# Four-wheeled outdoor research rover

**Who needs it, and why**
- University robotics groups and their field courses need a battery-driven rover that carries sensors and experiments over grass, gravel and forest paths.
- Students change the load every term, with hand tools only.

**Goals**
- Carry 100 kg on top, bolted down without drilling.
- Climb and hold 20° with that load, its centre up to 150 mm above the surface it stands on. Empty: 30°.
- Reach 1.8 m/s on the level, and turn round on a path 1.4 m wide.
- Drive for 1.5 hours on rough ground, drawing 500 W on average from a 24 V supply.
- Stop by button or by radio, even with one contact stuck, and stand still without power.
- A dead rover can be pushed or towed.
- Charge with the load in place.

**Limits**
- 1,000 mm long, 900 mm wide, 800 mm high
- 120 kg without load
- Ground clearance of at least 120 mm
- Rain, splashes and dust, −5 to 40 °C
- Vertical shocks of 3 g

**Sensors it must carry**
- Lidar, 109 mm across and 81 mm high, three M4 threads below; highest on the rover, and guarded from branches
- Tracking camera, 108 × 24.5 × 12.5 mm, two M3 threads 50 mm apart
- Depth camera, 90 × 25 × 25 mm, two M3 threads 45 mm apart
- Colour camera, 29 × 29 × 30 mm, with a 30 mm lens
- Inertial unit, 38 × 24 × 11 mm, which must not shift against the depth and colour cameras

**Volume, cost and making**
- 10 a year
- At most €14,000 each to make, without sensors and computer
- Made by a small machine shop with two fitters; there is no money for moulds or dies.

**Design reasoning**

## What slopes and turns ask of a wheel

I estimate about 109 kg for the empty rover, against a first budget of 95 kg, and use the heavier figure for loads. With 100 kg on top it is 209 kg.

- **20° slope, loaded:** the pull is 209 × 9.81 × sin 20° = 701 N. Nose down, with the load's centre 150 mm up and 70 mm ahead of the rover's middle, the front axle carries 94% of the weight, so a front wheel needs 701 × 0.94 × 0.197 / 2 = 65 N m.
- **30° slope, empty:** 535 N, of which the lower axle takes about 83%: 44 N m a wheel.
- **Turn on the spot, loaded:** with a grip of 0.8, a wheel needs on average about 0.8 × 513 N × 230/394 × 0.197 m = 47 N m.

## Turning on a narrow path

| Choice | Option | Result |
|---|---|---|
| Steering | Steered front wheels, 35° | 2.4 m circle: too wide |
| | **Sides driven at different speeds** | 1.17 m circle, no steering parts |
| Motors | One a side, with chains | 94 N m for two wheels in a turn: larger motors, and chains past the batteries |
| | **One a wheel** | Four identical drives |
| Reducer | Worm, 39:1, about 60% efficient | 28 N m, and hard to push when dead |
| | **Two spur stages, 39:1** | 44 N m, can be pushed |
| Drive battery | Lithium | Lighter, but much dearer |
| | **Two 12 V, 35 Ah lead-acid** | 21 kg; chosen for the cost limit, but must give way to lithium to last 1.5 hours in the cold |
| Upper box | Welded sheet | Every new instrument needs holes |
| | **Slotted profile** | Loads bolt on along the free slots |

A short wheelbase (460 mm) in a wide track (640 mm) keeps the turning torque low. Soft 16 × 6.50-8 turf tyres are the only suspension. They put the axles 197 mm up and leave 133 mm under the floor.

## A drive that fits half the base

Each motor gives 1.2 N m at 4,000 rpm. Through 39:1, less 6%, that is 44 N m and 102 rpm, or 2.1 m/s. The controller's 45 A limit allows about 80 N m for short times, which covers the slope and the turn.

The motor lies in line with the axle, with the countershaft 62.5 mm above. Motor, brake and encoder reach to 4.6 mm from the base's middle, so two drives stand back to back in a base 384 mm wide. The gear case is 181.5 mm high and sets the base's height.

Two 6205 bearings carry the overhung axle. In a loaded turn a front wheel carries 581 N and is scrubbed sideways by up to 465 N. At the outer bearing that makes 581 × 85.5 + 465 × 197 = 141,000 N mm, and 92 MPa in the 25 mm journal. Where the hub's key begins, 581 × 36 + 465 × 197 = 112,500 N mm remain, or about 103 MPa in the keyed 24 mm seat. This reverses with every turn of the wheel. Trebled for the notches it is 309 MPa; quenched and tempered 42CrMo4 bears about 375 MPa, half its 1,000 MPa strength less a quarter for size and surface. The axle's shoulders are still drawn sharp, and must get radii.

## Standing still, and being pushed

A spring-applied 2 N m brake on each motor holds 78 N m at the wheel, above the 65 N m of the slope. One cable from a handle at the rear releases all four.

Stronger brakes would be worse. The front pair stops the loaded rover with 2 × 78 / 0.197 = 792 N, or 0.39 g, and it pitches over at 199/472 = 0.42 g. Gear friction and the springs' spread can use up that margin, so the wheelbase must grow, as told at the end.

Two force-guided relays each have a contact in the feeds of the contactor and the brakes, so either relay alone stops the rover. The stop button opens both poles of these relays' loop, and so does the radio receiver, with a relay for each pole: with only one, a stuck contact would leave the radio unable to stop the rover.

## A closed tub below, a changeable box above

The base is a tub of aluminium plates on square bars. Its plates and sheets weigh about 8 kg. Steel of the same thickness would add 16 kg and use up the mass margin. Sealant closes the floor, and foam the deck. Air enters through a filter and leaves under the deck's rear eave, taking the batteries' gas along.

The box above has 40 × 40 profiles and acrylic panels, which let the stop radio's signal in. Its lid is three slotted planks with slots 43 mm apart, standing on a hinge and three rests. With the whole load in the middle of one plank, 981 N × 372 mm / 4 over about 5,100 mm³ gives 18 MPa, or 54 MPa at 3 g.

Two lines painted across the middle plank, 70 mm ahead of the rover's middle and 60 mm behind it, show between which the load's centre must lie. On either line the rover tips at 23°. It would tip at 20° with the load (230 − 472 × tan 20°) × 209 / 100 = 122 mm out, or about 125 mm ahead and 115 mm behind, as the empty rover's own centre lies some 5 mm behind the middle. A stop on the level allows less: its 0.39 g pitches the rover over with the load (230 − 472 × 0.39) × 209 / 100 = 96 mm out, or about 100 mm ahead and 90 mm behind.

One milled bracket holds the depth camera, the colour camera and the inertial unit.

## Pieces without moulds or dies

| Pieces | Material | Process |
|---|---|---|
| Side and end plates | 6061-T6 | Laser-cut, milled |
| Floor, deck, trays | 5052-H32 | Laser-cut; trays bent to a U |
| Bars | 6061-T6 | Sawn, tapped |
| Bearing housings | 6061-T6 | Turned, flange milled |
| Gear cases, covers | 6061-T6 | Milled, both bores in one set-up |
| Axles | 42CrMo4 | Turned, hardened under the seal, ground |
| Hubs | C45 | Turned, milled |
| Gears, countershafts | 16MnCr5 | Turned, hobbed, case-hardened, ground |
| Rails, uprights, planks | 6063-T6 profile | Sawn, drilled |
| Panels, lid sheet | Acrylic | Laser-cut |
| Hoods, sensor mounts, pack cradles | PA12 | Sintered from powder |
| Seals | Foam, nitrile rubber | Laser-cut |

At ten a year, hollow shapes such as hoods are printed. Trays share one sheet thickness and one bend radius. Wheels, motors, brakes, encoders, bearings, controllers, switchgear, hinge and gas spring are bought.

## Leads and supplies

Each motor has its own controller channel. Two lithium packs feed the computer and sensors, so these stay on after a stop. Three leads pass from base to box through one closed grommet, each with a plug, so the box lifts off. The lid's cables cross its hinged edge, where they move least.

## Building and opening it

1. Build each drive on its side plate, then join the sides by the bars.
2. Add floor, end plates, batteries and deck.
3. Build the box frame, bolt it to the base, and lower in the wired equipment tray.
4. Hinge on the lid, then add panels and wheels.

Breakers reset from outside, and both charge sockets are at the rear.

## Check against the brief

| Target | Verdict |
|---|---|
| Size | Met: 854 × 805 × 707 mm, of 1,000 × 900 × 800 |
| Turn on a 1.4 m path | Met: 1.17 m |
| 120 kg | About 109 kg estimated, and 109 − 21 + 12 + 2 = 102 kg with a lithium drive battery and the base for a longer wheelbase; to be weighed |
| 120 mm clearance | Met standing empty, 133 mm; tyre squash under load to be tested, and beyond 13 mm the tyres need more air |
| 1.8 m/s | Met: 2.1 m/s |
| 20° with 100 kg | Met at rest with the load's centre 70 mm ahead of the middle: tips at 23°, nose down. Missed with the load's centre more than about 125 mm ahead or 115 mm behind: a load that fills the lid between tracking camera and lidar has it 141 mm ahead, and tips at 19°, or at 0.35 g in a stop on the level, where the brakes give 0.39 g. The lines on the lid mark 70 and 60 mm. Stops and long climbs to be tested; at 65 N m against 44, long ones will overheat the motors |
| 30° empty | At rest it tips at about 41°, and a brake holds 78 N m against 44. But it needs a grip of tan 30° = 0.58, which wet grass may not give: to be tested, and if it slides, the tyres need a deeper tread. The climb takes all of the motors' continuous 44 N m; long climbs to be tested |
| 1.5 h at 500 W, 24 V | Missed: 750 Wh needed. The batteries hold 840 Wh, but at 21 A may give only 70% of it, or 1.2 h. At −5 °C, with about a fifth less, lead-acid would take 750 / 0.7 / 0.8 / 24 = 56 Ah, some 13 kg more, and pass 120 kg. A lithium iron phosphate battery of 25.6 V and 50 Ah, about 12 kg, must replace it: of its 1,280 Wh, cold and age may take 40%, which leaves 768 Wh, too near 750 to settle its size without the cells' data. To be worked out: a case that fits between the drives, a protection circuit that carries the 180 A peak, and where the motors' braking current goes when cold cells refuse it |
| Bolting without drilling | Met; the tracking camera's spare cable lies in some of the front slots, and must be moved before a load uses these |
| Stop with one contact stuck | Met: the button has two contacts and the radio receiver two relays, one in each pole of the stop loop, so that either pole alone stops the rover. Not a certified safety circuit |
| Standing without power | Met on the 20° slope: a brake holds 78 N m at its wheel, and 65 N m are needed |
| Pushed or towed | Release pull of about 45 N; to be tested |
| Charging with the load on | Met: both sockets are on the rear, below the lid |
| Rain, dust, temperature | To be tested; before that, the base's heat at 40 °C has to be worked out, as the brake coils alone give 4 × 15 = 60 W beside the batteries |
| 3 g shocks | Axle 97 MPa, lid 54 MPa, where they yield at about 750 and 170; whole rover to be tested |
| Sensors | All fit; each of the lidar guard's four posts hides about 13° of its view, and a tall load hides more |
| €14,000 | Not costed; four identical drives and the absence of moulds serve it, but the lithium drive battery adds to it |
| Small shop, two fitters | No moulds or dies; hobbing, case-hardening and sintering must be bought in, and the fitters' hours worked out |

The weakest point is the high load on a short wheelbase. At 20° only 3° are left, and a stop comes close to pitching the rover over. The computer must therefore read the tilt, keep to 1 m/s there and refuse steeper ground. That software isn't there yet, and has to bind the radio's commands too, which now go straight to the controllers. The wheelbase must also grow to 600 mm: with the lighter battery, the rover then tips at 268/481, which is 29° or 0.56 g, measures 994 mm and turns in 1.28 m, at 53 N m a wheel. The base then reaches 70 mm further out at each end, beyond the box: how the deck is held down and sealed there, and how the leads run, has to be worked out. The slope and the loaded turn also exceed the motors' continuous 44 N m, so both must stay short. How long do your 20° climbs last? On the longer wheelbase the front axle carries 85% of the 202 kg there, or 57 N m a wheel, so long ones need motors of 57 / 39 / 0.94 = 1.6 N m, and perhaps a wider base, with 120 − 102 = 18 kg left for both. The lid opens only with the load off.

The model that follows lacks the longer wheelbase, the lithium drive battery and the radii on the axle's shoulders, and all three hold up its release; the motors wait for your answer.

design.py (build123d, millimetres) builds the pieces and their assembly, and ends with product, the parts list, where each made piece names the folder of its shop programs. Its other words: bodies: what moves as one, the first standing still; joins: how the copies of a body hold; joints: a tree, each at 0 in the pose drawn; holds_by: the pair that keeps a setting, or hand, or load; stops: copies that meet at the end of a range; loops: pins that close a linkage; couples: gears, screws, belts and cables; rolls: how it runs on the floor; cables: drawn only; order: each copy with the way it comes from, and how far; show: about six seconds of the product at work; along: threaded on before the wire is fixed; carries: the load of its use; yearly: how many are made in a year; spec: the ratings, loads, sizes and flows of such a product; drives: what moves each axis; tools: tool points with their payload. Part 1 of 5:

FILE: design.py
"""Four-wheeled skid-steer research rover: an aluminium drive base under a sensor box."""
import itertools
import math
from functools import cache

from build123d import *

# The front is -y, the robot's left is +x, and the origin lies on the floor between the wheels.

# ---- Threads and fasteners
PITCH = {2: 0.4, 3: 0.5, 4: 0.7, 5: 0.8, 6: 1, 8: 1.25, 10: 1.5, 16: 2}
TAP_DRILL = {2: 1.6, 3: 2.5, 4: 3.3, 5: 4.2, 6: 5, 8: 6.8, 10: 8.5}
CLEAR = {2: 2.4, 3: 3.4, 4: 4.5, 5: 5.5, 6: 6.6, 8: 9, 10: 11}
CAP_HEAD = {2: 3.8, 3: 5.5, 4: 7, 5: 8.5, 6: 10, 8: 13}
BUTTON_HEAD = {3: (5.7, 1.65), 4: (7.6, 2.2), 5: (9.5, 2.75), 6: (10.5, 3.3), 8: (14, 4.4)}
SUNK_HEAD, COUNTERSINK = {5: (11.2, 3.1)}, 11  # ISO 10642; the heads stand 0.1 proud, so that their cones end in the 3 mm floor
HEX_KEY = {2: 1.5, 3: 2.5, 4: 3, 5: 4, 6: 5, 8: 6}
LOCKNUT = {4: (7, 3.2, 5), 5: (8, 4.7, 6.3), 16: (24, 14.8, 19.6)}  # across flats, hexagon's height, whole height
STANDOFF_D = {3: 4.2, 4: 7.1}
INSERT_L = 6
LEAD_IN = 0.5
BUTTON_HOLE, BUTTON_THREAD, BUTTON_NECK = 22.3, 22, 20  # IEC 60947-5-1 panel hole

# ---- Wheels
WHEELBASE, TRACK = 460, 640
TYRE_R, TYRE_W = 197, 165
AXLE_Z = TYRE_R
TREAD_ROWS, TREAD_PITCH, TREAD_GROOVE, TREAD_ZIGZAG, TREAD_DEPTH, TREAD_END = 60, 40, 5, 2.4, 5, 167
TREAD_CUTS = ((-88, -50, -10, 30, 88), (-88, -30, 10, 50, 88))  # the grooves between the blocks of two rows
RIM_R, RIM_HALF, BEAD_R, RIM_DISC_T = 112, 73.5, 101.6, 4  # 8 inch bead seat
WHEEL_BOLT_R, VALVE_R, VALVE_Z = 63.5, 89, 131
WHEEL_TURNS = (175.5, 45, 0, 45)  # front right, rear right, front left, rear left

# ---- Base; hole places are measured from the axles' height
BASE_W, BASE_L, BASE_Z0, BASE_Z1 = 384, 632, 133, 324
END_T, END_BEVEL = 8, (17, 3)
END_POCKET, END_POCKET_R, END_WALL, END_POCKETS = (110, 132), 11, 3, [(k * 117, 26) for k in (-1, 0, 1)]  # in the inner face, between the bars
SIDE_T, SIDE_X = 6, 190
FLOOR_T, DECK_T, SHEET_PLAY = 3, 1.5, 0.3
FLOOR_GAP = 1.5  # all round the floor, filled with sealant
REBATE_W, REBATE_DEPTH = 4, 1  # along the walls' top edges, for the deck's gasket
DECK_Z, DECK_OVERHANG = BASE_Z1 - DECK_T, 12  # it lies on the side and rear plates, and closes the box's underside
INSIDE_X, INSIDE_Y = SIDE_X - SIDE_T, BASE_L / 2 - END_T
BAR, BAR_PLAY, BAR_SUNK, BAR_RELIEF = 16, 0.2, 2, 5  # square seats in the side plates locate the bars and keep them from turning
BAR_END_X = INSIDE_X + BAR_SUNK
END_BAR_Y, CROSS_BAR_Y = INSIDE_Y - BAR / 2, 156
LOW_BAR_Z, END_BAR_Z, TOP_BAR_Z = BASE_Z0 + FLOOR_T + BAR / 2, 302, DECK_Z - BAR / 2
END_BARS = [(s * END_BAR_Y, z) for s in (-1, 1) for z in (LOW_BAR_Z, END_BAR_Z)]
CROSS_BARS = [(s * CROSS_BAR_Y, z) for z in (LOW_BAR_Z, TOP_BAR_Z) for s in (-1, 1)]
BAR_THREAD, FLOOR_THREAD_MOUTH = 14, 6.5
END_SCREW_X, END_CBORE, TOW_CBORE = (-151, -60, 60, 151), (11.5, 4), (15, 4.5)
END_HOLES = [(x, z - AXLE_Z) for z in (LOW_BAR_Z, END_BAR_Z) for x in END_SCREW_X]
TOW_HOLE = (0, LOW_BAR_Z - AXLE_Z)
FLOOR_SCREW_X, DECK_SCREW_X, BOX_BOLT_X = (-105, 0, 105), 60, 147
FLOOR_HOLES = [(x, s * y) for xs, y in ((FLOOR_SCREW_X[::2], END_BAR_Y), (FLOOR_SCREW_X, CROSS_BAR_Y)) for x in xs for s in (-1, 1)]
DECK_HOLES = [(sx * DECK_SCREW_X, sy * CROSS_BAR_Y) for sx in (-1, 1) for sy in (-1, 1)]
BOX_BOLTS = [(sx * BOX_BOLT_X, sy * CROSS_BAR_Y) for sx in (-1, 1) for sy in (-1, 1)]
GROMMET_AT, GROMMET_HOLE = (0, 190), 40
GROMMET_WAYS = {"stop": ((-9, -5), 6), "radio": ((9, -5), 3), "computer": ((0, 10), 4)}  # place and diameter of each cable through its skin
ISOLATOR_AT, ISOLATOR_THREAD, ISOLATOR_HOLE, ISOLATOR_PEG = (28, 67), 24, 24.5, (0, -18)
ISOLATOR_BODY, ISOLATOR_STUDS, ISOLATOR_STUD_L = (44, 34), [(-11, 0), (11, 0)], 16  # M8 studs
CHARGER_AT, CHARGER_HOLE, CHARGER_HOLES, CHARGER_FLANGE, CHARGER_L = (-100, 27), 24, [(-9.5, 12), (9.5, -12)], (26, 31, 2), 22  # XLR, D-size cut-out
MAIN_BREAKER_AT, BREAKER_FLANGE, BREAKER_BODY, BREAKER_HOLES = (-26, 51), (48, 74, 4), (40, 44, 34), [(-16, 29), (16, -29)]
BREAKER_STUDS, BREAKER_STUD_L = [(0, -11), (0, 11)], 16  # M6 studs
SMALL_BREAKERS_AT, SMALL_BREAKER, BREAKER_TAB = {"Stop": (28, 24), "Charge": (-80, 65)}, (29, 14.5, 33), (0.8, 6.3, 9)
NECK_THREAD, NECK_HOLE, NECK_NUT = (12, 1), 12.5, (16, 4)  # the small breakers and the brakes' release handle each stand in one hole
INLET_AT = END_POCKETS[2]  # a filtered hood lets air in
OUTLET, OUTLET_X = (40, 5), (-135, -45, 45, 135)  # notches under the deck's eave let out warm air and charging gas

# ---- Wheel drive: z runs outward along the axle from the side plate's face, y up
DOUBLER_T, DOUBLER_W, DOUBLER_Y = 5, 116, (-55, 92)
DOUBLER_HOLES = [(-30, 82), (30, 82)]
FLANGE_W, FLANGE_Y, FLANGE_R, FLANGE_Z = 112, (-47, 61), 9, 20
FLANGE_HOLES = [(s * x, y) for x, y in ((47, 52), (47, 0), (25, -39)) for s in (-1, 1)]
FLANGE_NOTCH_W, FLANGE_SEAT_Z = 12, 14  # the screw heads lie sunk in notches that run out to the flange's edge
BOSS_D, BOSS_ROOT_D, BOSS_Z, BOSS_NOSE, BOSS_BLEND = 58, 66, 61, 4, 6
SPIGOT_D, SPIGOT_PLAY, SPIGOT_Z, SPIGOT_HOLE = 62, 0.04, -18, 62.6
AXLE_BEARING, COUNTER_BEARING = (25, 52, 15), (12, 28, 8)  # 6205 and 6001: bore, outside, width
INNER_BEARING_Z, OUTER_BEARING_Z = -11, 37
COLLAR_Z = OUTER_BEARING_Z + AXLE_BEARING[2]
SLEEVE_Z = INNER_BEARING_Z + AXLE_BEARING[2]
OUTER_SLEEVE, INNER_SLEEVE = (46, 51.9), (25.1, 30)  # bore, outside
LAND_D, SEAL_Z, SEAL = 43, 54, (30, 47, 7)  # DIN 3760 AS seal
BORE_CLIP = (55, 2.15, 2)  # DIN 472 52: groove diameter, groove width, thickness
SHAFT_CLIP = (22.9, 1.3, 1.2)  # DIN 471 24
GEAR_SEAT_D, HUB_SEAT_D, SEAT_PLAY = 24, 24, 0.02
JOURNAL_D = AXLE_BEARING[0] + 0.01  # k5
AXLE_START, GEAR_SHOULDER_Z, AXLE_END, AXLE_THREAD, THREAD_RELIEF = -37, -10.5, 148, 16, (13, 117, 121)
HUB_Z, HUB_DISC_Z, HUB_D, HUB_BOSS_D, HUB_PILOT_D = (93, 121), (100, 110), 152, 40, 44
PILOT_PLAY, HUB_POCKETS, HUB_POCKET_DEPTH = 0.2, (4, 48, 50), 7.5  # pockets between the bolts, under the rim: count, radius, diameter
AXLE_WASHER = (17, 40, 6)  # DIN 7349: thick, as it bridges the hub's bore, and the rim's hole passes over it
GEAR_KEY, HUB_KEY, COUNTER_KEY = (8, 22, -22), (8, 22, 105), (5, 10, -42)  # DIN 6885 A: width, length, middle
KEY_H, KEY_DEPTH = {3: 3, 5: 5, 8: 7}, {3: (1.8, 1.4), 5: (3, 2.3), 8: (4, 3.3)}  # depth in the shaft, in the hub
WHEEL_Z = TRACK / 2 - SIDE_X

# Two spur stages, 39:1, with the motor in line with the axle. Each case is packed for life with 120 g of NLGI 2 lithium EP gear grease,
# and has a nipple and a breather; spigot and motor pilot are bedded in flange sealant
CENTRES, BACKLASH, SHIFT = 62.5, 0.08, 0.4  # backlash off each gear's teeth: room for what the quench moves
FAST_MODULE, MOTOR_TEETH, COUNTER_TEETH = 1, 17, 108
SLOW_MODULE, PINION_TEETH, OUTPUT_TEETH = 1.25, 14, 86
TOOTH_HRC, FAST_SKIN, SLOW_SKIN = 60, 0.18, 0.22  # case depths of 0.18 modules, so that the pinions' tips keep a tough core; tempered at 180 C
OUTPUT_GEAR_Z, OUTPUT_HUB_D, OUTPUT_WINDOWS = (-34, -20), 39, (7, 34.5, 26)  # windows: count, radius, diameter
OUTPUT_NOSE = (33.5, 1)  # it bears on the inner ring alone
PINION_Z, COUNTER_GEAR_Z, COUNTER_HUB_D, COUNTER_WINDOWS = (-35, -19), (-47, -39), 24, (5, 32, 33)
COUNTER_SEAT_D, COUNTER_PRESS = 15, 0.03
MOTOR_PINION_Z, PINION_HUB_D, PINION_HUB_Z, PINION_PIN, PINION_PIN_Z = (-48, -38), 15, -57, (3, 14), -52.5  # ISO 8752 spring pin
CASE_W, CASE_CORNER, CASE_R, CAVITY_R, CASE_FLOOR_Z, CASE_RIM_Z = 119, 35, 6, 55.5, -18, -49
CASE_POCKETS, CASE_POCKET_DEPTH = {34: [(0, 99)], 28: [(-27, 42), (27, 42)], 20: [(0, -45), *[(s * x, y) for s in (-1, 1) for x, y in ((41, -21), (44, 20), (46, 72))]]}, 9
COVER_POCKETS, COVER_POCKET_DEPTH = {34: [(-32, 81), (0, 99), (32, 81)], 30: [(-39, 0), (0, -39), (39, 0)], 26: [(-36, 48), (36, 48)]}, 7  # diameter: places
GASKET_T, GASKET_GAP, COVER_T = 0.5, 0.4, 11
COVER_Z = CASE_RIM_Z - GASKET_GAP
MOTOR_Z = COVER_Z - COVER_T
BEARING_RELIEF = (21, 1)
COVER_HOLES = [(s * 55, y) for s in (-1, 1) for y in (-23, CENTRES + 23)]
NIPPLE_AT, BREATHER_AT, NIPPLE_THREAD = (-24, 104), (24, 104), (6, 5.5)
DOWEL_PRESS, DOWEL_PLAY = 0.02, 0.03  # in the case, in the cover
COVER_THREAD, DOWEL, DOWELS, DOWEL_DEPTH = 11, (5, 16), [(-53, CENTRES / 2), (53, CENTRES / 2)], 9
MOTOR_D, MOTOR_L, MOTOR_SHIELD, MOTOR_PILOT_D, MOTOR_SHAFT_D, MOTOR_STUB_D = 100, 80, 12, 40, 10, 8
MOTOR_HOLES, MOTOR_CBORE = [(sx * 28, sy * 28) for sx in (-1, 1) for sy in (-1, 1)], (10, 5.5)
MOTOR_BACK = MOTOR_Z - MOTOR_L

# A spring-applied brake on each motor's steel rear shield, with the encoder behind it
BRAKE_D, BRAKE_L, BRAKE_PCD, BRAKE_HOLE, BRAKE_SLEEVE = 76, 32, 66, 4.3, 7
BRAKE_DISC, BRAKE_HUB, BRAKE_PLATE_T, BRAKE_GAP = (57, 5.5), (18, 14), 4, 0.15
BRAKE_HOLES = [(BRAKE_PCD / 2 * math.cos(math.radians(a)), BRAKE_PCD / 2 * math.sin(math.radians(a))) for a in (30, 150, 270)]
BRAKE_KEY = (3, 10, MOTOR_BACK - BRAKE_HUB[1] / 2)
# One Bowden cable pulls the release levers of all four brakes in series, so each gets the same force: 20 N at a lever, about 45 N at the handle
LEVER_Z, LEVER_ARM, LEVER_PULL = MOTOR_BACK - BRAKE_L + 6.5, 75, 6
LEVER_YOKE, LEVER_BLADE, LEVER_PIN = (8, 3), (10, 4), 5  # width and thickness
RELEASE_AT, RELEASE_STROKE, RELEASE_L, RELEASE_ROD = (-112, LEVER_ARM), 4 * LEVER_PULL, 44, 6  # on the rear plate
SHEATH_D, CORE_D = 5, 1.5
ADAPTER_T, ADAPTER_BORE = 4, 12
ENCODER, ENCODER_EAR_T, ENCODER_HOLES = (30, 38, 9), 3, [(-23, 0), (23, 0)]
ADAPTER_Z = MOTOR_BACK - BRAKE_L - ADAPTER_T

# ---- Batteries and switchgear
BATTERY, BATTERY_Y, TERMINAL_AT, TERMINAL_D, TERMINAL_H = (195, 130, 155), 65.5, (75, 45), 16, 12  # the low type with M6 inserts: one with upright flags is too high
LUG_PAD_T, LUG_BARREL = 2, (8.5, 24)
TERMINAL_WASHER = (6.4, 14, 1.5)  # DIN 6796: its cone keeps the lug pressed as the copper settles, and is drawn flat
SHEET_T, BEND_R, MAT_T = 2, 2, 2
TRAY_Z = BASE_Z0 + FLOOR_T
BATTERY_Z = TRAY_Z + SHEET_T + MAT_T
BATTERY_TRAY, BATTERY_MAT = (232, 271, 25), (228, 262)  # length, width over the flanges, their height
NEST_WINDOW = (192, 127)  # a little under a battery's foot: the foam takes up the spread of their sizes
POST_D, POST_X = 10, 105
PAD_T, PAD_GAP = 10, 7  # foam, free and fitted: thick enough for the spread of battery heights
CLAMP_Z = BATTERY_Z + BATTERY[2] + PAD_GAP
CLAMP, CLAMP_PAD = (226, 36, 14), (180, 26)
POST_L = CLAMP_Z - TRAY_Z - SHEET_T
CONTROLLER_BODY, CONTROLLER_AT, CONTROLLER_HOLES = (140, 110, 25), [(72, 0), (-72, 0)], [(sx * 60, sy * 63) for sx in (-1, 1) for sy in (-1, 1)]  # front, rear
GEAR_PANEL, GEAR_PANEL_Z, EAR_T = (284, 140, 3), 230, 3
GEAR_PANEL_HOLES = [(at[0] + x, y) for at in CONTROLLER_AT for x, y in CONTROLLER_HOLES]
CONTACTOR_AT, CONTACTOR_HOLES = (72, -20), [(0, -32), (0, 32)]
PANEL_UNITS = {"diode": ((22, 25, 12), (12, -6), 38), "resistor": ((22, 16, 12), (12, -40), 38)}  # body, place on the panel, stud spacing
STOP_BOARD_AT = (-72, -20)
GEAR_PANEL_WINDOWS = [((-72, 40), (104, 34)), ((72, 40), (104, 34)), (STOP_BOARD_AT, (72, 56))]  # place and size

# ---- Circuit boards: length, width
BOARD_T, BOARD_EDGE, BOARD_HOLE, BOARD_LIFT = 1.6, 4, 3.2, 10
POWER_BOARD, TRIGGER_BOARD, STOP_BOARD = (110, 80), (70, 50), (100, 70)
POWER_SOCKETS = {"pack A": (-40, 31), "pack B": (-26, 31), "switch": (-12, 31), "lidar": (26, 31), "router": (39, 31),
                 "computer": (-38, -31), "receiver": (13, -31), "trigger": (26, -31), "fan": (39, -31)}
TRIGGER_SOCKETS = {"supply": (-20, 18), "serial": (-17, -18), "camera": (-4, -18), "IMU": (14, -18)}
STOP_SOCKETS = {"loop": (-22, 27), "supply": (34, 27), "contactor": (-22, -27), "front controller": (10, -27), "rear controller": (30, -27)}

# ---- Box frame of 40 x 40 profile with 8 mm slots
PROFILE, PROFILE_CORE, PROFILE_CORNER = 40, 6.8, 4
SLOT, SLOT_LIP, SLOT_DEPTH = 8.2, 4.5, 12.2
FRAME_W, FRAME_L, FRAME_Z1, PANEL_T = 412, 640, 528, 4
FRAME_Y0 = -BASE_L / 2 + PANEL_T
BOX_Y, BOX_Z = FRAME_Y0 + FRAME_L / 2, (BASE_Z1 + FRAME_Z1) / 2
RAIL_X, RAIL_DY = (FRAME_W - PROFILE) / 2, (FRAME_L - PROFILE) / 2
RAIL_Z = (BASE_Z1 + PROFILE / 2, FRAME_Z1 - PROFILE / 2)
CROSS_Y = (BOX_Y - RAIL_DY, BOX_Y + RAIL_DY)
POST_Y, POST_SCREW_Z = (-250, CROSS_Y[1]), (BOX_Z, 458)
CROSS_L, UPRIGHT_L = FRAME_W - 2 * PROFILE, FRAME_Z1 - BASE_Z1 - 2 * PROFILE
KEY_HOLE, KEY_PLUG_L, RAIL_THREAD, CONNECTOR_THREAD = 7, 4, 14, 18
PANEL_H, PANEL_GAP = FRAME_Z1 - BASE_Z1, 0.5  # the panels end just short of the base
RAIL_SCREWS, UPRIGHT_SCREWS = [(y, z) for z in RAIL_Z for y in (CROSS_Y[0], BOX_Y, CROSS_Y[1])], list(zip(POST_Y, POST_SCREW_Z))
CORNER_SCREWS = [(s * RAIL_X, z - BOX_Z) for s in (-1, 1) for z in RAIL_Z]
MIDDLE_SCREWS = [(0, z - BOX_Z) for z in RAIL_Z]
PANEL_GROWTH = 1  # at each end of a side panel: acrylic grows more than the frame
PANEL_DIP = 2  # the right panel is put on so much lower, and slips up behind the hinge's knuckle
FOAM_SEAL_T = 1.5  # closed-cell foam, squeezed to 1 under the deck, at the panels' corners and round the cameras
SLOT_NUT, SLOT_NUT_END, SLOT_NUT_BALL = (22, 13.5, 6.4), 8, 3.5  # a sprung ball or leaf keeps each nut where it is put
PANEL_CLEAR = {4: 5, 5: 6, 6: 7.5, 8: 9.5}  # wide, so that the plastic can grow

# ---- Hoods: flange, screws, cheeks at root and nose, top at root and nose, lower edge, depth
HOOD_T, HOOD_WALL = 8, 2.5
FRONT_HOOD, FRONT_HOOD_AT = ((134, 106), (53, 41), ((-47, 47), (-47, 27)), (35, 16), -38, 39), (-136, 420)  # its inner cheek leans away from the cameras
SIDE_HOOD, SIDE_HOOD_AT = ((108, 122), (41, 48), ((-53, 53), (-44, 44)), (34, 17), -41, 40), (-33, 427)
FILTER_D, FILTER_T, FILTER_GAP, VENT_D, VENT_SLOT, VENT_PITCH = 80, 4, 3, 72, 7, 12
FAN, FAN_WIRE, FAN_HOLES = (80, 25), 1.6, [(sx * 35.75, sy * 35.75) for sx in (-1, 1) for sy in (-1, 1)]
ENTRY, ENTRY_AT, ENTRY_SCREW, ENTRY_WINDOW = (34, 144, 20), (-174, 444), 64, (16, 102)
ENTRY_WAYS, ENTRY_INSERT = [(-2, y) for y in (41, 21, 1, -22, -42)], 20
USB_CABLE_D, LIDAR_CABLE_D = 4, 5
AERIAL_AT, AERIAL_HOLE, SMA_THREAD = (-112, 474), 6.5, (6.35, 0.706)  # 1/4-36 UNS
BUTTONS_AT = {"stop": (-110, 440), "reset": (-50, 440), "main": (5, 440)}  # on the rear panel
PACK_SOCKET_AT, PACK_SOCKET_NOSE = (-50, 390), (20, 12)  # the lithium packs are charged here, with the lid shut

# ---- Camera pod and sensor bracket
POD, POD_Z, POD_SCREWS = (132, 96), 439, [(s * 52, y) for s in (-1, 1) for y in (38, -42)]
POD_WINDOW, POD_WINDOW_AT = (127, 66), (-1.5, 435)  # wide enough for the depth camera's plug
POD_ROOM, POD_SEAT, DEPTH_WINDOW, LENS_WINDOW = 9, 16, (80, 17), 28
DEPTH_CAMERA, DEPTH_AT, DEPTH_HOLES = (90, 25, 25), (-18, 453), 45
COLOUR_CAMERA, COLOUR_AT = (29, 29, 30), (-42, 418)
LENS_D, LENS_L, LENS_ROOM, COLOUR_BACKSET = 30, 29, 34, 11  # the C-mount lens ends behind the pod's wall
IMU, IMU_AT, IMU_HOLES, IMU_WINDOW = (38, 24, 11), (12, 418), [(-16.7, 10.1), (16.7, -10.1)], 12  # the ADIS16448's corner holes, for M2
BRACKET_Y, BRACKET_X, BRACKET_H, BRACKET_T, BRACKET_DEEP = -306, (-64, 36), 104, 5, 29
BRACKET_Z, BRACKET_FOOT, FOOT_T, BRACKET_SCREW_X = BASE_Z1 + PROFILE, (-20, 36), 6, (-8, 24)
SHELF_W, SHELF_HOLES = 30, [(COLOUR_AT[0] + s * 10, -21) for s in (-1, 1)]
SHELF_Y = COLOUR_AT[1] - COLOUR_CAMERA[1] / 2 - BRACKET_Z

# ---- Inside the box
PAN, PAN_SCREW_Y = (544, CROSS_L - 2 * SHEET_PLAY, 34), (-200, 20, 220)
PAN_Z, PAN_WINDOW = BASE_Z1 + SHEET_T, (196, 290, 12)
RACK, RACK_Y, RACK_LIFT = (384, 256, 14), -70, 16
RACK_FEET = [(sx * 112, y) for sx in (-1, 1) for y in (-175, 0, 175)]
RACK_Z = PAN_Z + RACK_LIFT - SHEET_T
DEVICES = {  # size, place on the tray, screw places from its middle
    "computer": ((200, 140, 42), (0, -118), [(sx * 80, sy * 50) for sx in (-1, 1) for sy in (-1, 1)]),
    "router": ((84, 64, 26), (55, 140), [(-30, 0), (30, 0)]),
    "interface": ((84, 56, 30), (-55, 145), [(-30, 0), (30, 0)]),
    "receiver": ((44, 22, 16), (78, 85), [(-14, 0), (14, 0)])}
POWER_BOARD_AT, TRIGGER_BOARD_AT = (-45, 50), (62, 32)  # 55 clear of the computer's sockets
PORT, PORT_X, PORT_PLUG, CAMERA_PLUG = (14, 8, 3), (-80, -60, -40, 0, 20, 40, 60), (16, 8, 28), (12, 6.4, 22)  # the grips of USB-A and USB-C plugs
USB_C, USB_C_Z = (8.3, 2.5, 6.6), 6
USB_A, INLINE_PLUG, INLINE_SOCKET = (12, 4.5, 12), (16, 8, 22), (18, 10, 28)
MICRO_B, MICRO_B_PLUG = (12.3, 1.9, 5.5), (15, 8, 22)  # USB 3 Micro-B: shell and grip
PACK, PACK_AT, CRADLE_WALL, CRADLE_FLOOR, CRADLE_H = (126, 60, 62), [(-92, 225), (92, 225)], 3, 7, 34
CRADLE_EARS, STRAP = [(-40, -41), (40, 41)], (20, 1.5)

# ---- Lid: three T-slot planks on a plastic sheet, hinged on the right
HINGE_X, HINGE_L, HINGE_LEAF, HINGE_KNUCKLE = -214, 600, 37, 30
HINGE_T, HINGE_PIN, HINGE_SHUT = 2.5, 4, 6  # heavy leaves take the gas spring's thrust, and are swaged to shut lower than the knuckle
HINGE_R, HINGE_Z, LID_Z = HINGE_PIN / 2 + HINGE_T, FRAME_Z1 + HINGE_SHUT / 2, FRAME_Z1 + HINGE_SHUT
PLANK_L, PLANK_T, PLANK_PITCH, PLANK_SLOTS, PLANK_LIP, PLANK_SKIN = 420, 15, 43, 5, 3, 2.5
PLANK_W, LID_TOP = PLANK_PITCH * PLANK_SLOTS, LID_Z + PLANK_T
PLANK_Y = [BOX_Y + k * PLANK_W for k in (-1, 0, 1)]
LID_SHEET, LID_SHEET_T, LID_OPEN = (438, 660), 3, 100
LID_LIP_X, LID_LIP = 76, 5  # the sheet's front edge stands out as a lip on the left
REST_D, REST_H, REST_COUNTERSINK = 18, LID_Z - FRAME_Z1, 12  # shut, each plank lies on a rest of its own on the left rail
RESTS, REST_SLOT, LID_SLIDE = [(RAIL_X, y) for y in PLANK_Y], 21, 7.5  # the lid is slid so far sideways onto its hinge screws
FRAME_LEAF_DY, LID_LEAF_DY, DRIVER_HOLE = PLANK_PITCH, 1.5 * PLANK_PITCH, 10.5
FRAME_LEAF_Y = [y + s * FRAME_LEAF_DY for y in PLANK_Y for s in (-1, 1)]
LID_LEAF_Y = [y + s * LID_LEAF_DY for y in PLANK_Y for s in (-1, 1)]
LID_SCREWS = [(x, BOX_Y + k * PLANK_PITCH) for k in (-5.5, -2.5, 2.5, 5.5) for x in (-85, 30, 145)]  # the middle rows' nuts bridge the planks' seams
SEAL_STRIP, SEAL_STRIP_T = 6, 4  # soft foam, 8 kPa at a quarter squeezed
LID_WASHER = (5.3, 10, 1)
LOCK_AT = (131, PLANK_Y[2] + PLANK_PITCH)  # the lock holds down the plank that the gas spring lifts, in line with it
LOCK_D, LOCK_FLAT, LOCK_L, LOCK_CAM, LOCK_WELL = 19, 16, 25, 42, 25
LOCK_HOLE, LOCK_WASHER = 19.4, (19.2, 24, 0.8)
CAM_T, CAM_RAMP = 3, (5.6, 1.5)  # a lead of 15 degrees draws the lid onto its rests
STAY_TOP, STAY_FOOT, STAY_FACE_Y, STAY_STROKE, STAY_TUBE = (-150, 514), (-14, 389), 276, 110, 140  # x, z
STAY_PIN, STAY_THREAD, STAY_WASHER = (8, 10), (6, 11), (8.4, 16, 1.6)  # two washers keep each eye near the pin's root
STAY_SEAT = (6.4, 12, 1.6)  # a steel washer between a pin's shoulder and the aluminium
STAY_Y = STAY_FACE_Y - STAY_SEAT[2] - 3.4
STAY_PLATE_HOLES = [(s * 16, RAIL_Z[0] - STAY_FOOT[1]) for s in (-1, 1)]
STAY_PLATE_T = CROSS_Y[1] - PROFILE / 2 - STAY_FACE_Y
LUG_R, LUG_T, LUG_BASE, LUG_BASE_T = 8, 10, (54, 95), 6
LUG_SCREWS = [(x, PLANK_Y[2] + s * PLANK_PITCH / 2) for s in (-1, 1) for x in (-141, -113)]

# ---- Lidar and tracking camera
LIDAR_Y, LIDAR_D, LIDAR_H, LIDAR_WINDOW = BOX_Y + PLANK_PITCH / 2, 109, 81, (103, 19, 61)
LIDAR_HOLES = [(0, -40), (-35, 20), (35, 20)]
PEDESTAL, PEDESTAL_H, PEDESTAL_TOP_T, PRINT_WALL, FOOT_PLATE_T = 110, 68, 5, 3, 4
PEDESTAL_EARS = [(sx * 48, sy * 1.5 * PLANK_PITCH) for sx in (-1, 1) for sy in (-1, 1)]
GUARD_RING, GUARD_CAP, GUARD_H, GUARD_BORE, GUARD_POST = (148, 13), (122, 117, 62), 90, 111, 13
GUARD_HOLES = [(sx * 63, sy * 20) for sx in (-1, 1) for sy in (-1, 1)]
TRACKER_Y, TRACKER_COVER, TRACKER_TAB = -314, (162, 46, 43), (222, 38)
TRACKER, TRACKER_AT, TRACKER_HOLES, TRACKER_LENS_X = (108, 24.5, 12.5), (22, 24), 50, (-22, 41)
TRACKER_WALL_T, TRACKER_TAB_SCREW, TRACKER_BLEND, TRACKER_TOE = 6.5, (102, 22), 5, 1
TRACKER_FEET = [(s * x, PLANK_Y[0] - k * PLANK_PITCH) for x, k in ((102, 2), (60, 1)) for s in (-1, 1)]
SMALL_ENTRY, SMALL_ENTRY_AT, SMALL_ENTRY_SCREW, SMALL_ENTRY_WAY = (70, 30, 20), (-32, -290), 29, 11
SMALL_ENTRY_STRIP, SMALL_ENTRY_WINDOW = 5, (40, 18)  # either plug of the camera's lead passes the window under the frame

UP, DOWN = (Align.CENTER, Align.CENTER, Align.MIN), (Align.CENTER, Align.CENTER, Align.MAX)
FLIP = Rot(180, 0, 0)


# ---- Features that many pieces share; each works in the builder that calls it
def shifted(points, by):
    return [(x + by[0], y + by[1]) for x, y in points]


def corners(size, inset):
    return [(sx * (size[0] / 2 - inset), sy * (size[1] / 2 - inset)) for sx in (-1, 1) for sy in (-1, 1)]


def circles(points, d):
    """Round openings in the open sketch."""
    with Locations(*points):
        Circle(d / 2, mode=Mode.SUBTRACT)


def holes(points, z, d, depth):
    """Holes that start at the level z and go down, or up if depth is negative."""
    with Locations(*[(x, y, z) for x, y in points]):
        Cylinder(d / 2, abs(depth), align=DOWN if depth > 0 else UP, mode=Mode.SUBTRACT)


def blind_thread(place, d, depth):
    """A tapped hole along the -z of a place, drilled three pitches deeper."""
    with Locations(place):
        Cylinder(d / 2, depth, align=DOWN, mode=Mode.SUBTRACT)
        Cylinder(TAP_DRILL[d] / 2, depth + 3 * PITCH[d], align=DOWN, mode=Mode.SUBTRACT)


def block(x, y, z, mode=Mode.ADD):
    """A box between two values of x, of y and of z."""
    with Locations((sum(x) / 2, sum(y) / 2, sum(z) / 2)):
        Box(abs(x[1] - x[0]), abs(y[1] - y[0]), abs(z[1] - z[0]), mode=mode)


def disc(d, z0, z1, at=(0, 0), mode=Mode.ADD):
    with Locations((*at, (z0 + z1) / 2)):
        Cylinder(d / 2, abs(z1 - z0), mode=mode)


def chamfered(points):
    """A contour of (radius, z) corners; a third number breaks that corner by so much."""
    out = []
    for k, p in enumerate(points):
        if not any(p[2:]):
            out.append(p[:2])
            continue
        for q in (points[k - 1], points[(k + 1) % len(points)]):
            share = p[2] / math.dist(p[:2], q[:2])
            out.append((p[0] + (q[0] - p[0]) * share, p[1] + (q[1] - p[1]) * share))
    return out


def contour(points):
    """The half section of a turned piece, to revolve about z."""
    with BuildSketch(Plane.XZ) as half:
        with BuildLine():
            Polyline(*chamfered(points), close=True)
        make_face()
    return half.sketch


def ring_contour(bore, outside, z0, z1, edge=LEAD_IN):
    return [(bore / 2, z0, edge), (outside / 2, z0, edge), (outside / 2, z1, edge), (bore / 2, z1, edge)]


def gear_outline(module, teeth, shift=0):
    """Involute teeth of 20 degrees, the first one on +x."""
    angle, pitch_r = math.radians(20), module * teeth / 2
    base_r, tip_r, root_r = pitch_r * math.cos(angle), pitch_r + module * (1 + shift), pitch_r - module * (1.25 - shift)
    involute = lambda a: math.tan(a) - a
    half = (module * (math.pi / 2 + 2 * shift * math.tan(angle)) - BACKLASH) / (2 * pitch_r) + involute(angle)
    flank = [(r, half - involute(math.acos(min(base_r / r, 1)))) for r in (root_r, pitch_r + module * shift, tip_r)]
    edges, step = [], 2 * math.pi / teeth
    for k in range(teeth):
        at = lambda r, a: (r * math.cos(k * step + a), r * math.sin(k * step + a))
        rise, fall = [at(r, -a) for r, a in flank], [at(r, a) for r, a in flank[::-1]]
        edges += [Edge.make_three_point_arc(*rise), Edge.make_three_point_arc(rise[-1], at(tip_r, 0), fall[0]),
                  Edge.make_three_point_arc(*fall), Edge.make_line(fall[-1], at(root_r, step - flank[0][1]))]
    return Face(Wire(edges))


def tip_diameter(module, teeth, shift=0):
    return module * (teeth + 2 + 2 * shift)


def hub_keyway(bore, key, z0, z1):
    block((0, bore / 2 + KEY_DEPTH[key[0]][1]), (-key[0] / 2, key[0] / 2), (z0, z1), Mode.SUBTRACT)


def key_place(shaft_d, key):
    """The floor of a shaft's keyway, on +x."""
    return Plane((shaft_d / 2 - KEY_DEPTH[key[0]][0], 0, key[2]), (0, 0, 1), (1, 0, 0))


def shaft_keyway(shaft_d, key):
    with BuildSketch(key_place(shaft_d, key)) as slot:
        SlotOverall(key[1], key[0])
    extrude(slot.sketch, amount=key[0], mode=Mode.SUBTRACT)


def channel_section(width, height):
    """A sheet bent to a U, across x, with its underside on z = 0."""
    with BuildSketch(Plane.XZ) as section:
        with Locations((0, height)):
            RectangleRounded(width, 2 * height, BEND_R + SHEET_T)
            RectangleRounded(width - 2 * SHEET_T, 2 * (height - SHEET_T), BEND_R, mode=Mode.SUBTRACT)
        Rectangle(width, height, align=(Align.CENTER, Align.MIN), mode=Mode.INTERSECT)
    return section.sketch


# ---- Base
def end_outline(top):
    with BuildSketch() as outline:
        with Locations((0, (BASE_Z0 + top) / 2 - AXLE_Z)):
            Rectangle(BASE_W, top - BASE_Z0)
    return outline.sketch


def rear_outline():
    with BuildSketch() as outline:
        add(end_outline(DECK_Z))
        with Locations(*[(x, DECK_Z - AXLE_Z) for x in OUTLET_X]):
            RectangleRounded(OUTLET[0], 2 * OUTLET[1], 2, mode=Mode.SUBTRACT)
        vent_slots(INLET_AT)
        circles([ISOLATOR_AT], ISOLATOR_HOLE)
        circles([CHARGER_AT], CHARGER_HOLE)
        circles([*SMALL_BREAKERS_AT.values(), RELEASE_AT], NECK_HOLE)
        with Locations(MAIN_BREAKER_AT):
            RectangleRounded(BREAKER_BODY[0] + 1, BREAKER_BODY[1] + 1, 3, mode=Mode.SUBTRACT)
    return outline.sketch


REBATE_Y = (DECK_Z - REBATE_DEPTH - AXLE_Z, BASE_Z1 - AXLE_Z)


def bevelled_plate(outline):
    extrude(outline, amount=END_T)
    block((-BASE_W / 2, BASE_W / 2), REBATE_Y, (0, REBATE_W), Mode.SUBTRACT)
    half, (bevel_w, bevel_t) = BASE_W / 2, END_BEVEL
    with BuildSketch(Plane.XZ) as bevels:
        for s in (-1, 1):
            Polygon(*[(s * half, END_T - bevel_t), (s * half, END_T), (s * (half - bevel_w), END_T)][::s], align=None)
    extrude(bevels.sketch, amount=AXLE_Z, both=True, mode=Mode.SUBTRACT)
    with BuildSketch() as pockets:
        with Locations(*END_POCKETS):
            RectangleRounded(*END_POCKET, END_POCKET_R)
    extrude(pockets.sketch, amount=END_T - END_WALL, mode=Mode.SUBTRACT)
    holes(END_HOLES, END_T, CLEAR[6], END_T)
    holes(END_HOLES, END_T, *END_CBORE)
    holes([TOW_HOLE], END_T, CLEAR[8], END_T)
    holes([TOW_HOLE], END_T, *TOW_CBORE)


def make_front_plate():
    with BuildPart() as plate:
        bevelled_plate(end_outline(BASE_Z1))
    return plate.part


def hood_screws(hood):
    return [(sx * hood[1][0], sy * hood[1][1]) for sx in (-1, 1) for sy in (-1, 1)]


REAR_HOLES = shifted(hood_screws(SIDE_HOOD), INLET_AT) + shifted([ISOLATOR_PEG], ISOLATOR_AT) + shifted(BREAKER_HOLES, MAIN_BREAKER_AT)
REAR_TAPS = shifted(CHARGER_HOLES, CHARGER_AT)


def make_rear_plate():
    with BuildPart() as plate:
        bevelled_plate(rear_outline())
        holes(REAR_HOLES, END_T, CLEAR[4], END_T)
        holes(REAR_TAPS, END_T, 3, END_T)
    return plate.part


SIDE_TAPS = shifted(GEAR_PANEL_HOLES, (0, GEAR_PANEL_Z - AXLE_Z))
BAR_SEATS = shifted(END_BARS + CROSS_BARS, (0, -AXLE_Z))
BAR_RELIEF_AT = (BAR + BAR_PLAY) / 2 - BAR_RELIEF / 3  # the cutter runs out past each corner


def side_outline():
    with BuildSketch() as outline:
        with Locations((0, (BASE_Z0 + DECK_Z) / 2 - AXLE_Z)):
            Rectangle(2 * INSIDE_Y, DECK_Z - BASE_Z0)
        circles(BAR_SEATS, CLEAR[6])
        for axle in ((-WHEELBASE / 2, 0), (WHEELBASE / 2, 0)):
            circles([axle], SPIGOT_HOLE)
            circles(shifted(FLANGE_HOLES + DOUBLER_HOLES, axle), CLEAR[6])
    return outline.sketch


def make_side_plate():
    with BuildPart() as plate:
        extrude(side_outline(), amount=SIDE_T)
        holes(SIDE_TAPS, SIDE_T, 5, SIDE_T)
        with BuildSketch():
            with Locations(*BAR_SEATS):
                Rectangle(BAR + BAR_PLAY, BAR + BAR_PLAY)
                with GridLocations(2 * BAR_RELIEF_AT, 2 * BAR_RELIEF_AT, 2, 2):
                    Circle(BAR_RELIEF / 2)
        extrude(amount=BAR_SUNK, mode=Mode.SUBTRACT)
        block((-INSIDE_Y, INSIDE_Y), REBATE_Y, (SIDE_T - REBATE_W, SIDE_T), Mode.SUBTRACT)  # outside the bars' seats
    return plate.part


def bar_blank():
    """A square bar along x, tapped M6 in both ends."""
    Box(2 * BAR_END_X, BAR, BAR)
    for s in (-1, 1):
        blind_thread(Location((s * BAR_END_X, 0, 0), (0, s * 90, 0)), 6, BAR_THREAD)


def floor_threads(xs):
    """M5 from below; the wide mouth keeps a countersunk head from landing on the bar."""
    with Locations(*[Pos(x, 0, -BAR / 2) * FLIP for x in xs]):
        CounterSinkHole(2.5, FLOOR_THREAD_MOUTH / 2, counter_sink_angle=90)


def make_end_bar():
    with BuildPart() as bar:
        bar_blank()
        with Locations(*[Location((x, 0, 0), (90, 0, 0)) for x in END_SCREW_X]):
            Hole(3)
        with Locations(Rot(90, 0, 0)):
            Hole(4)
        floor_threads(FLOOR_SCREW_X[::2])
    return bar.part


def make_cross_bar():
    with BuildPart() as bar:
        bar_blank()
        with Locations(*[(s * x, 0) for s in (-1, 1) for x in (DECK_SCREW_X, BOX_BOLT_X)]):
            Hole(3)
        floor_threads(FLOOR_SCREW_X)
    return bar.part


CLAMP_HOLES = [(0, -POST_X), (0, POST_X)]
POST_HOLES = [(sx * POST_X, sy * BATTERY_Y) for sy in (-1, 1) for sx in (-1, 1)]


def make_floor():
    with BuildPart() as floor:
        with BuildSketch():
            Rectangle(2 * (INSIDE_X - FLOOR_GAP), 2 * (INSIDE_Y - FLOOR_GAP))
        extrude(amount=FLOOR_T)
        with Locations(*[Pos(x, y) * FLIP for x, y in FLOOR_HOLES + POST_HOLES]):
            CounterSinkHole(CLEAR[5] / 2, COUNTERSINK / 2, counter_sink_angle=90)  # the underside is flush
    return floor.part


def make_floor_seal():
    with BuildPart() as bead:
        with BuildSketch():
            Rectangle(2 * INSIDE_X, 2 * INSIDE_Y)
            Rectangle(2 * (INSIDE_X - FLOOR_GAP), 2 * (INSIDE_Y - FLOOR_GAP), mode=Mode.SUBTRACT)
        extrude(amount=FLOOR_T)
    return bead.part


DECK_FRONT = INSIDE_Y + REBATE_W - SHEET_PLAY  # it reaches into the front plate's rebate


def make_deck():
    with BuildPart() as deck:
        with BuildSketch():
            with Locations((0, -DECK_FRONT)):
                RectangleRounded(BASE_W, DECK_FRONT + BASE_L / 2 + DECK_OVERHANG - SHEET_PLAY, 1, align=(Align.CENTER, Align.MIN))
            circles(DECK_HOLES + BOX_BOLTS, CLEAR[6])
            circles([GROMMET_AT], GROMMET_HOLE)
        extrude(amount=DECK_T)
    return deck.part


def make_deck_gasket():
    with BuildPart() as gasket:
        with BuildSketch():
            RectangleRounded(2 * SIDE_X, 2 * DECK_FRONT, 1)
            Rectangle(2 * (SIDE_X - REBATE_W), 2 * INSIDE_Y, mode=Mode.SUBTRACT)
        extrude(amount=FOAM_SEAL_T)
    return gasket.part


TRAY_HOLES = [(y, x) for x, y in POST_HOLES]


def make_battery_tray():
    with BuildPart() as tray:
        extrude(channel_section(*BATTERY_TRAY[1:]), amount=BATTERY_TRAY[0] / 2, both=True)
        holes(TRAY_HOLES, SHEET_T, CLEAR[5], SHEET_T)
    return tray.part


def make_battery_clamp():
    with BuildPart() as clamp:
        extrude(channel_section(*CLAMP[1:]), amount=CLAMP[0] / 2, both=True)
        holes(CLAMP_HOLES, SHEET_T, CLEAR[5], SHEET_T)
    return clamp.part


def make_battery_post():
    with BuildPart() as post:
        Cylinder(POST_D / 2, POST_L, align=UP)
        for place in (Pos(0, 0, POST_L), FLIP):
            blind_thread(place, 5, BAR_THREAD)
    return post.part


def make_battery_mat():
    with BuildPart() as mat:
        with BuildSketch():
            RectangleRounded(*BATTERY_MAT, 5)
            circles(POST_HOLES, POST_D + 0.5)
        extrude(amount=MAT_T)
    return mat.part


def make_battery_nest():
    with BuildPart() as nest:
        with BuildSketch():
            RectangleRounded(BATTERY_MAT[0], BATTERY_TRAY[1] - 2 * SHEET_T, 5)
            circles(POST_HOLES, POST_D + 0.5)
            with Locations((0, -BATTERY_Y), (0, BATTERY_Y)):
                RectangleRounded(*NEST_WINDOW, 5, mode=Mode.SUBTRACT)
        extrude(amount=PAD_T)
    return nest.part


def make_clamp_pad():
    with BuildPart() as pad:
        with BuildSketch():
            RectangleRounded(*CLAMP_PAD, 3)
        extrude(amount=PAD_T)
    return pad.part


PANEL_STUDS = shifted(CONTACTOR_HOLES, CONTACTOR_AT) + [(x + s * span / 2, y) for _, (x, y), span in PANEL_UNITS.values() for s in (-1, 1)]
STOP_BOARD_FEET = shifted(corners(STOP_BOARD, BOARD_EDGE), STOP_BOARD_AT)


def make_switchgear_panel():
    with BuildPart() as panel:
        with BuildSketch():
            RectangleRounded(*GEAR_PANEL[:2], 4)
            circles(GEAR_PANEL_HOLES, CLEAR[5])
            circles(PANEL_STUDS, 4)
            circles(STOP_BOARD_FEET, STANDOFF_D[3])
            for at, size in GEAR_PANEL_WINDOWS:
                with Locations(at):
                    RectangleRounded(*size, 6, mode=Mode.SUBTRACT)
        extrude(amount=GEAR_PANEL[2])
    return panel.part


# ---- Wheel drive
def make_doubler():
    with BuildPart() as plate:
        with BuildSketch():
            with Locations((0, sum(DOUBLER_Y) / 2)):
                RectangleRounded(DOUBLER_W, DOUBLER_Y[1] - DOUBLER_Y[0], 8)
            circles([(0, 0)], SPIGOT_HOLE)
            circles(FLANGE_HOLES + DOUBLER_HOLES, CLEAR[6])
        extrude(amount=DOUBLER_T)
    return plate.part


def flange_outline():
    with BuildSketch() as outline:
        with Locations((0, sum(FLANGE_Y) / 2)):
            RectangleRounded(FLANGE_W, FLANGE_Y[1] - FLANGE_Y[0], FLANGE_R)
    return outline.sketch


FLANGE_NOTCHES = [((x, y), (math.copysign(1, x), 0) if y >= 0 else (0, -1)) for x, y in FLANGE_HOLES]  # each screw, and the way to the nearest edge

def make_bearing_housing():
    spigot, seat, seal, (groove_d, groove_w, _) = (SPIGOT_D - SPIGOT_PLAY) / 2, AXLE_BEARING[1] / 2, SEAL[1] / 2, BORE_CLIP
    with BuildPart() as housing:
        with BuildSketch(Plane.XY.offset(DOUBLER_T)):
            add(flange_outline())
            circles([(0, 0)], 2 * seat)
        extrude(amount=FLANGE_Z - DOUBLER_T)
        revolve(contour([(seat, SPIGOT_Z, LEAD_IN), (spigot, SPIGOT_Z, LEAD_IN), (spigot, FLANGE_Z), (BOSS_ROOT_D / 2, FLANGE_Z), (BOSS_D / 2, BOSS_Z),
                         (seal, BOSS_Z, LEAD_IN), (seal, SEAL_Z), (LAND_D / 2, SEAL_Z), (LAND_D / 2, COLLAR_Z), (seat, COLLAR_Z)]), Axis.Z)
        fillet(lead_in(housing, BOSS_Z, [BOSS_D / 2]), BOSS_NOSE)
        fillet(lead_in(housing, FLANGE_Z, [BOSS_ROOT_D / 2]), BOSS_BLEND)
        disc(groove_d, INNER_BEARING_Z - groove_w, INNER_BEARING_Z, mode=Mode.SUBTRACT)
        with BuildSketch(Plane.XY.offset(FLANGE_SEAT_Z)):
            for (x, y), (dx, dy) in FLANGE_NOTCHES:
                with Locations((x + dx * FLANGE_NOTCH_W / 2, y + dy * FLANGE_NOTCH_W / 2)):
                    SlotCenterToCenter(FLANGE_NOTCH_W, FLANGE_NOTCH_W, rotation=90 * dy)
        extrude(amount=FLANGE_Z - FLANGE_SEAT_Z, mode=Mode.SUBTRACT)
        holes(FLANGE_HOLES, FLANGE_Z, CLEAR[6], FLANGE_Z - DOUBLER_T)
    return housing.part


def make_outer_sleeve():
    with BuildPart() as sleeve:
        revolve(contour(ring_contour(*OUTER_SLEEVE, SLEEVE_Z, OUTER_BEARING_Z, 0.3)), Axis.Z)
    return sleeve.part


def make_inner_sleeve():
    with BuildPart() as sleeve:
        revolve(contour(ring_contour(*INNER_SLEEVE, SLEEVE_Z, OUTER_BEARING_Z, 0.3)), Axis.Z)
    return sleeve.part


def make_axle():
    gear, journal, collar, hub = (GEAR_SEAT_D - SEAT_PLAY) / 2, JOURNAL_D / 2, SEAL[0] / 2, (HUB_SEAT_D - SEAT_PLAY) / 2
    (relief_d, *relief_z), (groove_d, groove_w, _), groove_z = THREAD_RELIEF, SHAFT_CLIP, OUTPUT_GEAR_Z[0]
    with BuildPart() as axle:
        revolve(contour([(0, AXLE_START), (gear, AXLE_START, LEAD_IN), (gear, groove_z - groove_w), (groove_d / 2, groove_z - groove_w), (groove_d / 2, groove_z), (gear, groove_z),
                         (gear, GEAR_SHOULDER_Z), (journal, GEAR_SHOULDER_Z + LEAD_IN), (journal, COLLAR_Z), (collar, COLLAR_Z, LEAD_IN), (collar, HUB_Z[0], LEAD_IN), (hub, HUB_Z[0]),
                         (hub, relief_z[0], LEAD_IN), (relief_d / 2, relief_z[0]), (relief_d / 2, relief_z[1]), (AXLE_THREAD / 2, relief_z[1]),
                         (AXLE_THREAD / 2, AXLE_END, 1.5), (0, AXLE_END)]), Axis.Z)
        shaft_keyway(GEAR_SEAT_D, GEAR_KEY)
        shaft_keyway(HUB_SEAT_D, HUB_KEY)
    return axle.part


WHEEL_BOLTS = [(WHEEL_BOLT_R, 0), (0, WHEEL_BOLT_R), (-WHEEL_BOLT_R, 0), (0, -WHEEL_BOLT_R)]


def windows(pattern):
    count, radius, _ = pattern
    return [(radius * math.cos(a), radius * math.sin(a)) for a in (2 * math.pi * (k + 0.5) / count for k in range(count))]


def make_hub():
    (z0, z1), (disc0, disc1), pilot = HUB_Z, HUB_DISC_Z, (HUB_PILOT_D - PILOT_PLAY) / 2
    with BuildPart() as hub:
        revolve(contour([(HUB_SEAT_D / 2, z0, LEAD_IN), (HUB_BOSS_D / 2, z0, LEAD_IN), (HUB_BOSS_D / 2, disc0), (HUB_D / 2, disc0, LEAD_IN), (HUB_D / 2, disc1, LEAD_IN),
                         (pilot, disc1), (pilot, z1, 1), (HUB_SEAT_D / 2, z1, LEAD_IN)]), Axis.Z)
        holes(windows(HUB_POCKETS), disc1, HUB_POCKETS[2], HUB_POCKET_DEPTH)
        hub_keyway(HUB_SEAT_D, HUB_KEY, z0, z1)
        holes(WHEEL_BOLTS, disc1, 10, disc1 - disc0)
    return hub.part


def make_output_gear():
    z0, z1 = OUTPUT_GEAR_Z
    with BuildPart() as gear:
        extrude(Pos(0, 0, z0) * gear_outline(SLOW_MODULE, OUTPUT_TEETH, -SHIFT), amount=z1 - z0)
        disc(OUTPUT_HUB_D, z1, INNER_BEARING_Z - OUTPUT_NOSE[1])
        disc(OUTPUT_NOSE[0], z1, INNER_BEARING_Z)
        disc(GEAR_SEAT_D, z0, INNER_BEARING_Z, mode=Mode.SUBTRACT)
        chamfer(gear.edges().filter_by(GeomType.CIRCLE).filter_by(lambda e: e.is_closed and e.radius < OUTPUT_NOSE[0] / 2 - 1), LEAD_IN)
        hub_keyway(GEAR_SEAT_D, GEAR_KEY, z0, INNER_BEARING_Z)
        holes(windows(OUTPUT_WINDOWS), z1, OUTPUT_WINDOWS[2], z1 - z0)
    return gear.part


COUNTER_ENDS = (COVER_Z - COUNTER_BEARING[2], CASE_FLOOR_Z + COUNTER_BEARING[2])
COUNTER_SHOULDERS = (COVER_Z + 0.2, CASE_FLOOR_Z)  # end play at the cover


def make_countershaft():
    journal, seat = COUNTER_BEARING[0] / 2, (COUNTER_SEAT_D + COUNTER_PRESS) / 2
    (end0, end1), (shoulder0, shoulder1) = COUNTER_ENDS, COUNTER_SHOULDERS
    with BuildPart() as shaft:
        revolve(contour([(0, end0), (journal, end0, LEAD_IN), (journal, shoulder0), (seat, shoulder0, LEAD_IN), (seat, shoulder1),
                         (journal, shoulder1), (journal, end1, LEAD_IN), (0, end1)]), Axis.Z)
        extrude(Pos(0, 0, PINION_Z[0]) * gear_outline(SLOW_MODULE, PINION_TEETH, SHIFT), amount=PINION_Z[1] - PINION_Z[0])
        shaft_keyway(COUNTER_SEAT_D, COUNTER_KEY)
    return shaft.part


def make_counter_gear():
    z0, z1 = COUNTER_GEAR_Z
    with BuildPart() as gear:
        extrude(Pos(0, 0, z0) * gear_outline(FAST_MODULE, COUNTER_TEETH, -SHIFT), amount=z1 - z0)
        disc(COUNTER_HUB_D, z1, PINION_Z[0])
        disc(COUNTER_SEAT_D, z0, PINION_Z[0], mode=Mode.SUBTRACT)
        chamfer(gear.edges().filter_by(GeomType.CIRCLE).filter_by(lambda e: e.is_closed and e.radius < COUNTER_HUB_D / 2 - 1), LEAD_IN)
        hub_keyway(COUNTER_SEAT_D, COUNTER_KEY, z0, PINION_Z[0])
        holes(windows(COUNTER_WINDOWS), z1, COUNTER_WINDOWS[2], z1 - z0)
    return gear.part


def make_motor_pinion():
    z0, z1 = MOTOR_PINION_Z
    with BuildPart() as pinion:
        extrude(Pos(0, 0, z0) * gear_outline(FAST_MODULE, MOTOR_TEETH, SHIFT), amount=z1 - z0)
        disc(PINION_HUB_D, PINION_HUB_Z, z0)
        disc(MOTOR_SHAFT_D, PINION_HUB_Z, z1, mode=Mode.SUBTRACT)
        chamfer(pinion.edges().filter_by(GeomType.CIRCLE).filter_by(lambda e: e.is_closed and e.radius < PINION_HUB_D / 2 - 1), LEAD_IN)
        with Locations(Location((0, 0, PINION_PIN_Z), (0, 90, 0))):
            Hole(PINION_PIN[0] / 2)
    return pinion.part


GEAR_AXES = [(0, 0), (0, CENTRES)]


def case_outline():
    with BuildSketch() as outline:
        with Locations((0, CENTRES / 2)):
            Rectangle(CASE_W, CASE_W + CENTRES)
        chamfer(outline.vertices(), CASE_CORNER)
        fillet(outline.vertices(), CASE_R)
    return outline.sketch


def lead_in(part, z, radii):
    """The mouths at the level z of the bores with these radii."""
    return part.edges().filter_by(GeomType.CIRCLE).filter_by(lambda e: e.is_closed and abs(e.arc_center.Z - z) < 1e-3 and any(abs(e.radius - r) < 1e-3 for r in radii))


def make_gear_case():
    _, bearing_d, bearing_w = COUNTER_BEARING
    with BuildPart() as case:
        extrude(Pos(0, 0, CASE_RIM_Z) * case_outline(), amount=-SIDE_T - CASE_RIM_Z)
        holes(GEAR_AXES, CASE_FLOOR_Z, 2 * CAVITY_R, CASE_FLOOR_Z - CASE_RIM_Z)
        holes(GEAR_AXES[:1], -SIDE_T, SPIGOT_D, -SIDE_T - CASE_FLOOR_Z)
        holes(GEAR_AXES[1:], CASE_FLOOR_Z, bearing_d, -bearing_w)
        holes(GEAR_AXES[1:], CASE_FLOOR_Z + bearing_w, BEARING_RELIEF[0], -BEARING_RELIEF[1])
        holes(FLANGE_HOLES + DOUBLER_HOLES, -SIDE_T, 6, -SIDE_T - CASE_FLOOR_Z)
        for d, places in CASE_POCKETS.items():
            holes(places, -SIDE_T, d, CASE_POCKET_DEPTH)
        holes(DOWELS, CASE_RIM_Z, DOWEL[0] - DOWEL_PRESS, -DOWEL_DEPTH)
        for x, y in COVER_HOLES:
            blind_thread(Pos(x, y, CASE_RIM_Z) * FLIP, 5, COVER_THREAD)
        chamfer(lead_in(case, -SIDE_T, [SPIGOT_D / 2]) + lead_in(case, CASE_FLOOR_Z, [bearing_d / 2]), LEAD_IN)
    return case.part


def make_gear_cover():
    _, bearing_d, bearing_w = COUNTER_BEARING
    with BuildPart() as cover:
        extrude(Pos(0, 0, MOTOR_Z) * case_outline(), amount=COVER_T)
        holes(GEAR_AXES[:1], COVER_Z, MOTOR_PILOT_D, COVER_T)
        holes(GEAR_AXES[1:], COVER_Z, bearing_d, bearing_w)
        holes(GEAR_AXES[1:], COVER_Z - bearing_w, *BEARING_RELIEF)
        holes(COVER_HOLES + MOTOR_HOLES, COVER_Z, CLEAR[5], COVER_T)
        holes(MOTOR_HOLES, COVER_Z, *MOTOR_CBORE)
        holes(DOWELS, COVER_Z, DOWEL[0] + DOWEL_PLAY, COVER_T)
        holes([NIPPLE_AT, BREATHER_AT], COVER_Z, NIPPLE_THREAD[0], COVER_T)
        for d, places in COVER_POCKETS.items():
            holes(places, COVER_Z, d, COVER_POCKET_DEPTH)
        chamfer(lead_in(cover, MOTOR_Z, [MOTOR_PILOT_D / 2]) + lead_in(cover, COVER_Z, [bearing_d / 2, (DOWEL[0] + DOWEL_PLAY) / 2]), LEAD_IN)
    return cover.part


def make_case_gasket():
    with BuildPart() as gasket:
        with BuildSketch():
            add(case_outline())
            circles(GEAR_AXES, 2 * CAVITY_R)
            circles(COVER_HOLES + DOWELS, CLEAR[5])
        extrude(amount=GASKET_T)
    return gasket.part


def make_encoder_adapter():
    with BuildPart() as adapter:
        with BuildSketch():
            Circle(BRAKE_D / 2)
            circles([(0, 0)], ADAPTER_BORE)
            circles(BRAKE_HOLES, CLEAR[4])
            circles(ENCODER_HOLES, 3)
        extrude(amount=ADAPTER_T)
    return adapter.part
